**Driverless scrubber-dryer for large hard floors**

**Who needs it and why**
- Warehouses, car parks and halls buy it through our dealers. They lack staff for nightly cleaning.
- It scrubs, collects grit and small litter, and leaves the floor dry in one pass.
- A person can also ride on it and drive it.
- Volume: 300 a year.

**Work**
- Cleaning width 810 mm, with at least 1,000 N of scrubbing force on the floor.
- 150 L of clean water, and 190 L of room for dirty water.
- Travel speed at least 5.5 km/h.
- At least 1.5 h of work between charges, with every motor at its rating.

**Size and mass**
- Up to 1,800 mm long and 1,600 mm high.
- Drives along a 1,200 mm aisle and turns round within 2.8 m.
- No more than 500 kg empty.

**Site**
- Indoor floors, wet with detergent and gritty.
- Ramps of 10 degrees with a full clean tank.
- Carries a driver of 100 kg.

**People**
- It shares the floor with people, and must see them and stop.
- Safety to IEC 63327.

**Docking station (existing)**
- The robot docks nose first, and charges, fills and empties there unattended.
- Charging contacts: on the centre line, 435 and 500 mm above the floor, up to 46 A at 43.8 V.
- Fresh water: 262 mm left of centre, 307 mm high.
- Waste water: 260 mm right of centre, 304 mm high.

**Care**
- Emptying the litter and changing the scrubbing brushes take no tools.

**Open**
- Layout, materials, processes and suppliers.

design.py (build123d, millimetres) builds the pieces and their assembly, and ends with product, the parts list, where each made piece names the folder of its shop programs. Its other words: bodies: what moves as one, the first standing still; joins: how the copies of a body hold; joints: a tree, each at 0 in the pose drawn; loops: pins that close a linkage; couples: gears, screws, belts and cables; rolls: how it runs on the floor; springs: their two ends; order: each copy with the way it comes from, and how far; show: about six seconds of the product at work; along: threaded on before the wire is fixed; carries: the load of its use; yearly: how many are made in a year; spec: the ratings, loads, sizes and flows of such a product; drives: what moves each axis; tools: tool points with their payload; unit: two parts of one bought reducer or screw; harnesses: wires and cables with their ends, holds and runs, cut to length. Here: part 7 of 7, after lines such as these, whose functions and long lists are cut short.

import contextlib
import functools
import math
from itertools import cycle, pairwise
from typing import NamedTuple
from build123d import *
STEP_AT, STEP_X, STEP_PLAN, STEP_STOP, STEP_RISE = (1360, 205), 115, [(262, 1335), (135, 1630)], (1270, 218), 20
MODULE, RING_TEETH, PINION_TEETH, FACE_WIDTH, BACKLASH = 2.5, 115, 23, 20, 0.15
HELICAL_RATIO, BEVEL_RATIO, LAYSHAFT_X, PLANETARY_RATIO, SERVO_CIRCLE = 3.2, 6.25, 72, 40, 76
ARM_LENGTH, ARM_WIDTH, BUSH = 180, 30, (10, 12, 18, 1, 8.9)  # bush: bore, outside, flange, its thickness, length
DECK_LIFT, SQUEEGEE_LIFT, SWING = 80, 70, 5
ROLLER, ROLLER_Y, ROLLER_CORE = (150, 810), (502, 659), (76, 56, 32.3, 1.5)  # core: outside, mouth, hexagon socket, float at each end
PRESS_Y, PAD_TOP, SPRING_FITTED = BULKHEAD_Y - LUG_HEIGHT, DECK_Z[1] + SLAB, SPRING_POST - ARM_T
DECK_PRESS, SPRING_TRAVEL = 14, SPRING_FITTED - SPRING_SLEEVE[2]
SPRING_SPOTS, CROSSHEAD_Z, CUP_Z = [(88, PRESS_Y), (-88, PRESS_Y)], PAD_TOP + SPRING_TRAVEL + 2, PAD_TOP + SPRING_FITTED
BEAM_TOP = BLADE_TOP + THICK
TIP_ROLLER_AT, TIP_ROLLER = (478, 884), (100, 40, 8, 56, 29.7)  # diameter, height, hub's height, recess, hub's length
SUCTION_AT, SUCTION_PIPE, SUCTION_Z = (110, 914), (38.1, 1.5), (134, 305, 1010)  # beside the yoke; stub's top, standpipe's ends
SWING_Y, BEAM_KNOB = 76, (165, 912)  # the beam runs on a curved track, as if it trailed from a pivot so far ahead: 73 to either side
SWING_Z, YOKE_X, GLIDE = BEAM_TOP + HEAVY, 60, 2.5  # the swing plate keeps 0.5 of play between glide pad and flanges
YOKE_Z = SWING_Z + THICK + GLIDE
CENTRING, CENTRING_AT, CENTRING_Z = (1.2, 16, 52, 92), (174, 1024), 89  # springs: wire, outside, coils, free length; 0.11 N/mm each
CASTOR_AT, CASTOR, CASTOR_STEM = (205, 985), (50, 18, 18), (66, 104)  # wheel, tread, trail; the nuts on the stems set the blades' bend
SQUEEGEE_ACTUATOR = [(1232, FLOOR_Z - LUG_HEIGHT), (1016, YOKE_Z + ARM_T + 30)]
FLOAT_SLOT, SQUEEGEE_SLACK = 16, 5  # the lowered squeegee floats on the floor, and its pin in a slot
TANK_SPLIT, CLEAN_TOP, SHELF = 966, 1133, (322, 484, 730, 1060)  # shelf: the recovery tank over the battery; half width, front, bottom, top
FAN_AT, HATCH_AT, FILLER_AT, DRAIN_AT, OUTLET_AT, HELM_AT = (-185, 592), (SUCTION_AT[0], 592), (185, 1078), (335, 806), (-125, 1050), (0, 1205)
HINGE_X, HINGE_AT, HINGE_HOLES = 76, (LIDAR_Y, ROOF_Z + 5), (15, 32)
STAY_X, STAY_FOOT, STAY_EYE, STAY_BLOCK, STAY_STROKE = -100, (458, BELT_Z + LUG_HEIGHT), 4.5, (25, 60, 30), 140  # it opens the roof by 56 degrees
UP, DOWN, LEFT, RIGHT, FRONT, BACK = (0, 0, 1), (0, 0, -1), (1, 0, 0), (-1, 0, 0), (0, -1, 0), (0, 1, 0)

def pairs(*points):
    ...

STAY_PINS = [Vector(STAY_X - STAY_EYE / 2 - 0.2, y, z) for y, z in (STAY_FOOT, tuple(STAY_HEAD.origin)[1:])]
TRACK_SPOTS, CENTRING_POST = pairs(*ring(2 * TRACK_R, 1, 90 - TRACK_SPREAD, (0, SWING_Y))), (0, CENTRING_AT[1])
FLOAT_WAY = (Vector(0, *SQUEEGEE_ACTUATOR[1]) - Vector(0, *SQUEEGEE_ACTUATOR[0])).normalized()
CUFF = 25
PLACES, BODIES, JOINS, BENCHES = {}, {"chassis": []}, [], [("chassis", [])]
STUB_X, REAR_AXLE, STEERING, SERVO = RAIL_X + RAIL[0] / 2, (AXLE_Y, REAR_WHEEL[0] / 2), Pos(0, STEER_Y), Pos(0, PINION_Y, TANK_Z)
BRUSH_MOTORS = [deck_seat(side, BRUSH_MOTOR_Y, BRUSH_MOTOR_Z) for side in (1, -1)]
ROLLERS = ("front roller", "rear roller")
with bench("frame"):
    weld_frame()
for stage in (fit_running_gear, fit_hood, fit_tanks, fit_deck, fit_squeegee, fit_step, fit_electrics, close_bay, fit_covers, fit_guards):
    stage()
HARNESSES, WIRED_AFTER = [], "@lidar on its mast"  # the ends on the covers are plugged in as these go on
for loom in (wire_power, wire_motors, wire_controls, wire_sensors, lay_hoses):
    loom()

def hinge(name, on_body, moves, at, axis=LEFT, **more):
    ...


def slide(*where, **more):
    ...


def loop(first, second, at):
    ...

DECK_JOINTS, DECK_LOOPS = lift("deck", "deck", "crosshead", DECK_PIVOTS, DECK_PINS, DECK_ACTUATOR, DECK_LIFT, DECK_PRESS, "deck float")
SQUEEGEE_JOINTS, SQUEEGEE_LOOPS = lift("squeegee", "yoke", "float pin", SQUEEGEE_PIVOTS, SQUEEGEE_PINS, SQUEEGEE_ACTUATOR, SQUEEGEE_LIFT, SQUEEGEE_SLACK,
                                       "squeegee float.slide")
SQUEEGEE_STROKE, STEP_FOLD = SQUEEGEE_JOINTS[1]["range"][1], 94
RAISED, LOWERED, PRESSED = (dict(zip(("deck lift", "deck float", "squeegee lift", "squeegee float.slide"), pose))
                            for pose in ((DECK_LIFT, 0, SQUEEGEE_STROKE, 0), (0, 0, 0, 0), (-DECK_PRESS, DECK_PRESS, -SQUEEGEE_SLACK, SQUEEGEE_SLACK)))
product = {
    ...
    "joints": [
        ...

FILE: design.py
        *(hinge(f"{name} wheel", "chassis", f"{name} wheel", (side * STUB_X, *REAR_AXLE)) for name, side in (("left", 1), ("right", -1))),
        *(hinge(f"{name} anti-tip wheel", "chassis", f"{name} anti-tip wheel", spot.position) for name, spot in zip(("left", "right"), PLACES["Anti-tip wheel"])),
        *DECK_JOINTS,
        slide("deck float", "deck", "crosshead", (0, PRESS_Y, CROSSHEAD_Z), DOWN, range=[0, SPRING_TRAVEL], after={"deck lift": 0}),
        *(hinge(f"{name} roller", "deck", f"{name} roller", (0, y, ROLLER[0] / 2)) for name, y in zip(("front", "rear"), ROLLER_Y)),
        *(hinge(f"{name} roller rotor", "deck", f"{name} roller rotor", motor.position) for name, motor in zip(("front", "rear"), BRUSH_MOTORS)),
        *(hinge(f"{name} tensioner", "deck", f"{name} tensioner", spot.position) for name, spot in zip(ROLLERS, PLACES["Tensioner roller"])),
        *SQUEEGEE_JOINTS,
        hinge("squeegee float", "yoke", "float pin", (0, *SQUEEGEE_ACTUATOR[1]), FLOAT_WAY, type="turn-slide", about=list(LEFT), range={"slide": [0, FLOAT_SLOT]},
              after={"squeegee lift": 0}, holds_by="load"),
        hinge("squeegee swing", "yoke", "squeegee", (0, SWING_Y, YOKE_Z), UP, range=[-SWING, SWING], holds_by="load"),  # two springs centre it
        *(hinge(f"{name} track roller", "yoke", f"{name} track roller", (*at, SWING_Z), UP) for name, at in zip(("left", "right"), TRACK_SPOTS)),
        *(hinge(f"{name} castor", "squeegee", f"{name} castor", (*at, CASTOR_STEM[0]), UP) for name, at in zip(("left", "right"), pairs(CASTOR_AT))),
        *(hinge(f"{name} castor wheel", f"{name} castor", f"{name} castor wheel", spot.position) for name, spot in zip(("left", "right"), PLACES["Castor wheel"])),
        *(hinge(f"{name} tip roller", "squeegee", f"{name} tip roller", (*at, BEAM_TOP), UP) for name, at in zip(("left", "right"), pairs(TIP_ROLLER_AT))),
        hinge("step", "chassis", "step", (0, *STEP_AT), range=[0, STEP_FOLD], holds_by=["Disc spring-1", "Step rib-1"]),  # folded, it leans on the magnetic catch
        hinge("roof", "chassis", "roof", (0, *HINGE_AT), RIGHT),  # its stay ends it and holds it
        hinge("stay foot", "chassis", "stay tube", STAY_PINS[0]),
        slide("stay", "stay tube", "stay rod", STAY_PINS[1], (STAY_PINS[1] - STAY_PINS[0]).normalized(), range=[0, STAY_STROKE], holds_by=["Stay tube-1", "Stay rod-1"]),
        hinge("hand wheel", "chassis", "hand wheel", (*HELM_AT, CLEAN_TOP), UP),
        hinge("throttle", "chassis", "throttle", PLACES["Throttle lever"][0].position, range=[-20, 20], holds_by="hand"),
    ],
    "loops": [*DECK_LOOPS, *SQUEEGEE_LOOPS, loop("stay rod", "roof", STAY_PINS[1])],
    "couples": [
        {"follows": "pinion", "drive": "steering", "ratio": -RING_TEETH / PINION_TEETH, "between": ["Pinion-1", "Ring gear-1"]},
        {"follows": "layshaft", "drive": "traction", "ratio": -BEVEL_RATIO, "between": ["Traction layshaft-1", "Traction hub-1"], "unit": True},
        {"follows": "traction rotor", "drive": "layshaft", "ratio": -HELICAL_RATIO, "between": ["Traction rotor-1", "Traction layshaft-1"], "unit": True},
        *({"follows": f"{name.lower()} roller rotor", "drive": f"{name.lower()} roller", "between": [f"Motor pulley-{k}", f"Roller pulley-{k}"], "belt": f"{name} belt-1"}
          for k, name in ((1, "Front"), (2, "Rear"))),
    ],
    "springs": [
        *({"copy": f"Deck spring-{k + 1}", "from": ["deck", [*p, PAD_TOP]], "to": ["crosshead", [*p, CUP_Z]]} for k, p in enumerate(SPRING_SPOTS)),
        *({"copy": f"Centring spring-{k}", "from": ["yoke", [-side * BUSH[0] / 2, CENTRING_AT[1], CENTRING_Z]],
           "to": ["squeegee", [side * (CENTRING_AT[0] + BUSH[0] / 2), CENTRING_AT[1], CENTRING_Z]]} for k, side in ((1, 1), (2, -1))),
        {"copy": "Suction hose-1", "from": ["squeegee", [*SUCTION_AT, SUCTION_Z[0] - CUFF]], "to": ["chassis", [*SUCTION_AT, SUCTION_Z[1] + CUFF]]},
    ],
    "rolls": {"along": list(FRONT), "wheels": [["traction", "Drive wheel tyre-1"], ["left wheel", "Rear wheel tread-1"], ["right wheel", "Rear wheel tread-2"]],
              "driven_by": "traction"},
    "drives": [
        {"joint": "traction", "by": ["Traction motor-1", "Traction rotor-1"], "rated": 90, "peak": 230, "speed": 900, "brake": True},
        {"joint": "steering", "by": ["Steering gearbox-1", "Steering shaft-1"], "rated": 110, "peak": 220, "speed": 60},
        {"joint": "deck lift", "by": ["Actuator case-1", "Actuator rod-1"], "rated": 1500, "peak": 1500, "speed": 15, "brake": True},
        {"joint": "squeegee lift", "by": ["Actuator case-2", "Actuator rod-2"], "rated": 1500, "peak": 1500, "speed": 15, "brake": True},
        *({"joint": f"{name} roller", "by": [f"Brush motor-{k}", f"Brush rotor-{k}"], "rated": 12, "peak": 24, "speed": 3600} for k, name in ((1, "front"), (2, "rear"))),
    ],
    "tools": [{"on": "Clean tank-1", "at": [0, 1120, 720], "payload_kg": 150}, {"on": "Recovery tank-1", "at": [0, 770, 740], "payload_kg": 190}],
    "carries": [{"on": ["Step tread-1"], "newtons": 1000}, {"on": ["Clean tank-1"], "newtons": 1470}, {"on": ["Recovery tank-1"], "newtons": 1860}],
    "order": BENCHES[0][1],
    "harnesses": HARNESSES,
    "show": [
        {"move": RAISED, "light": True, "seconds": 0.8},
        {"move": {**RAISED, "steering": 70, "hand wheel": 140}, "seconds": 0.7},
        {"move": {**RAISED, "steering": -40, "hand wheel": -80}, "seconds": 0.8},
        {"move": {**LOWERED, "steering": 0, "hand wheel": 0}, "seconds": 0.8},
        {"move": PRESSED, "seconds": 0.3},
        {"move": {**PRESSED, "traction": 270, "front roller": 1080, "rear roller": -1080}, "seconds": 1.5, "steady": True},
        {"move": {**PRESSED, "traction": 450, "front roller": 1800, "rear roller": -1800, "steering": 60, "hand wheel": 120, "squeegee swing": SWING},
         "seconds": 1, "steady": True},
        {"move": {**LOWERED, "steering": 0, "hand wheel": 0, "squeegee swing": 0}, "seconds": 0.5},
        {"move": {**RAISED, "stay": STAY_STROKE}, "seconds": 1.1},
    ],
    "spec": {"size": [1060, 1630, 1440], "grams": 480000, "volts": 38.4, "flows": [
        {"of": "air", "bar": 0.2, "in": [*SUCTION_AT, BEAM_TOP + 5], "out": [*SUCTION_AT, SUCTION_Z[2] - 5], "bore": 30}]},
}
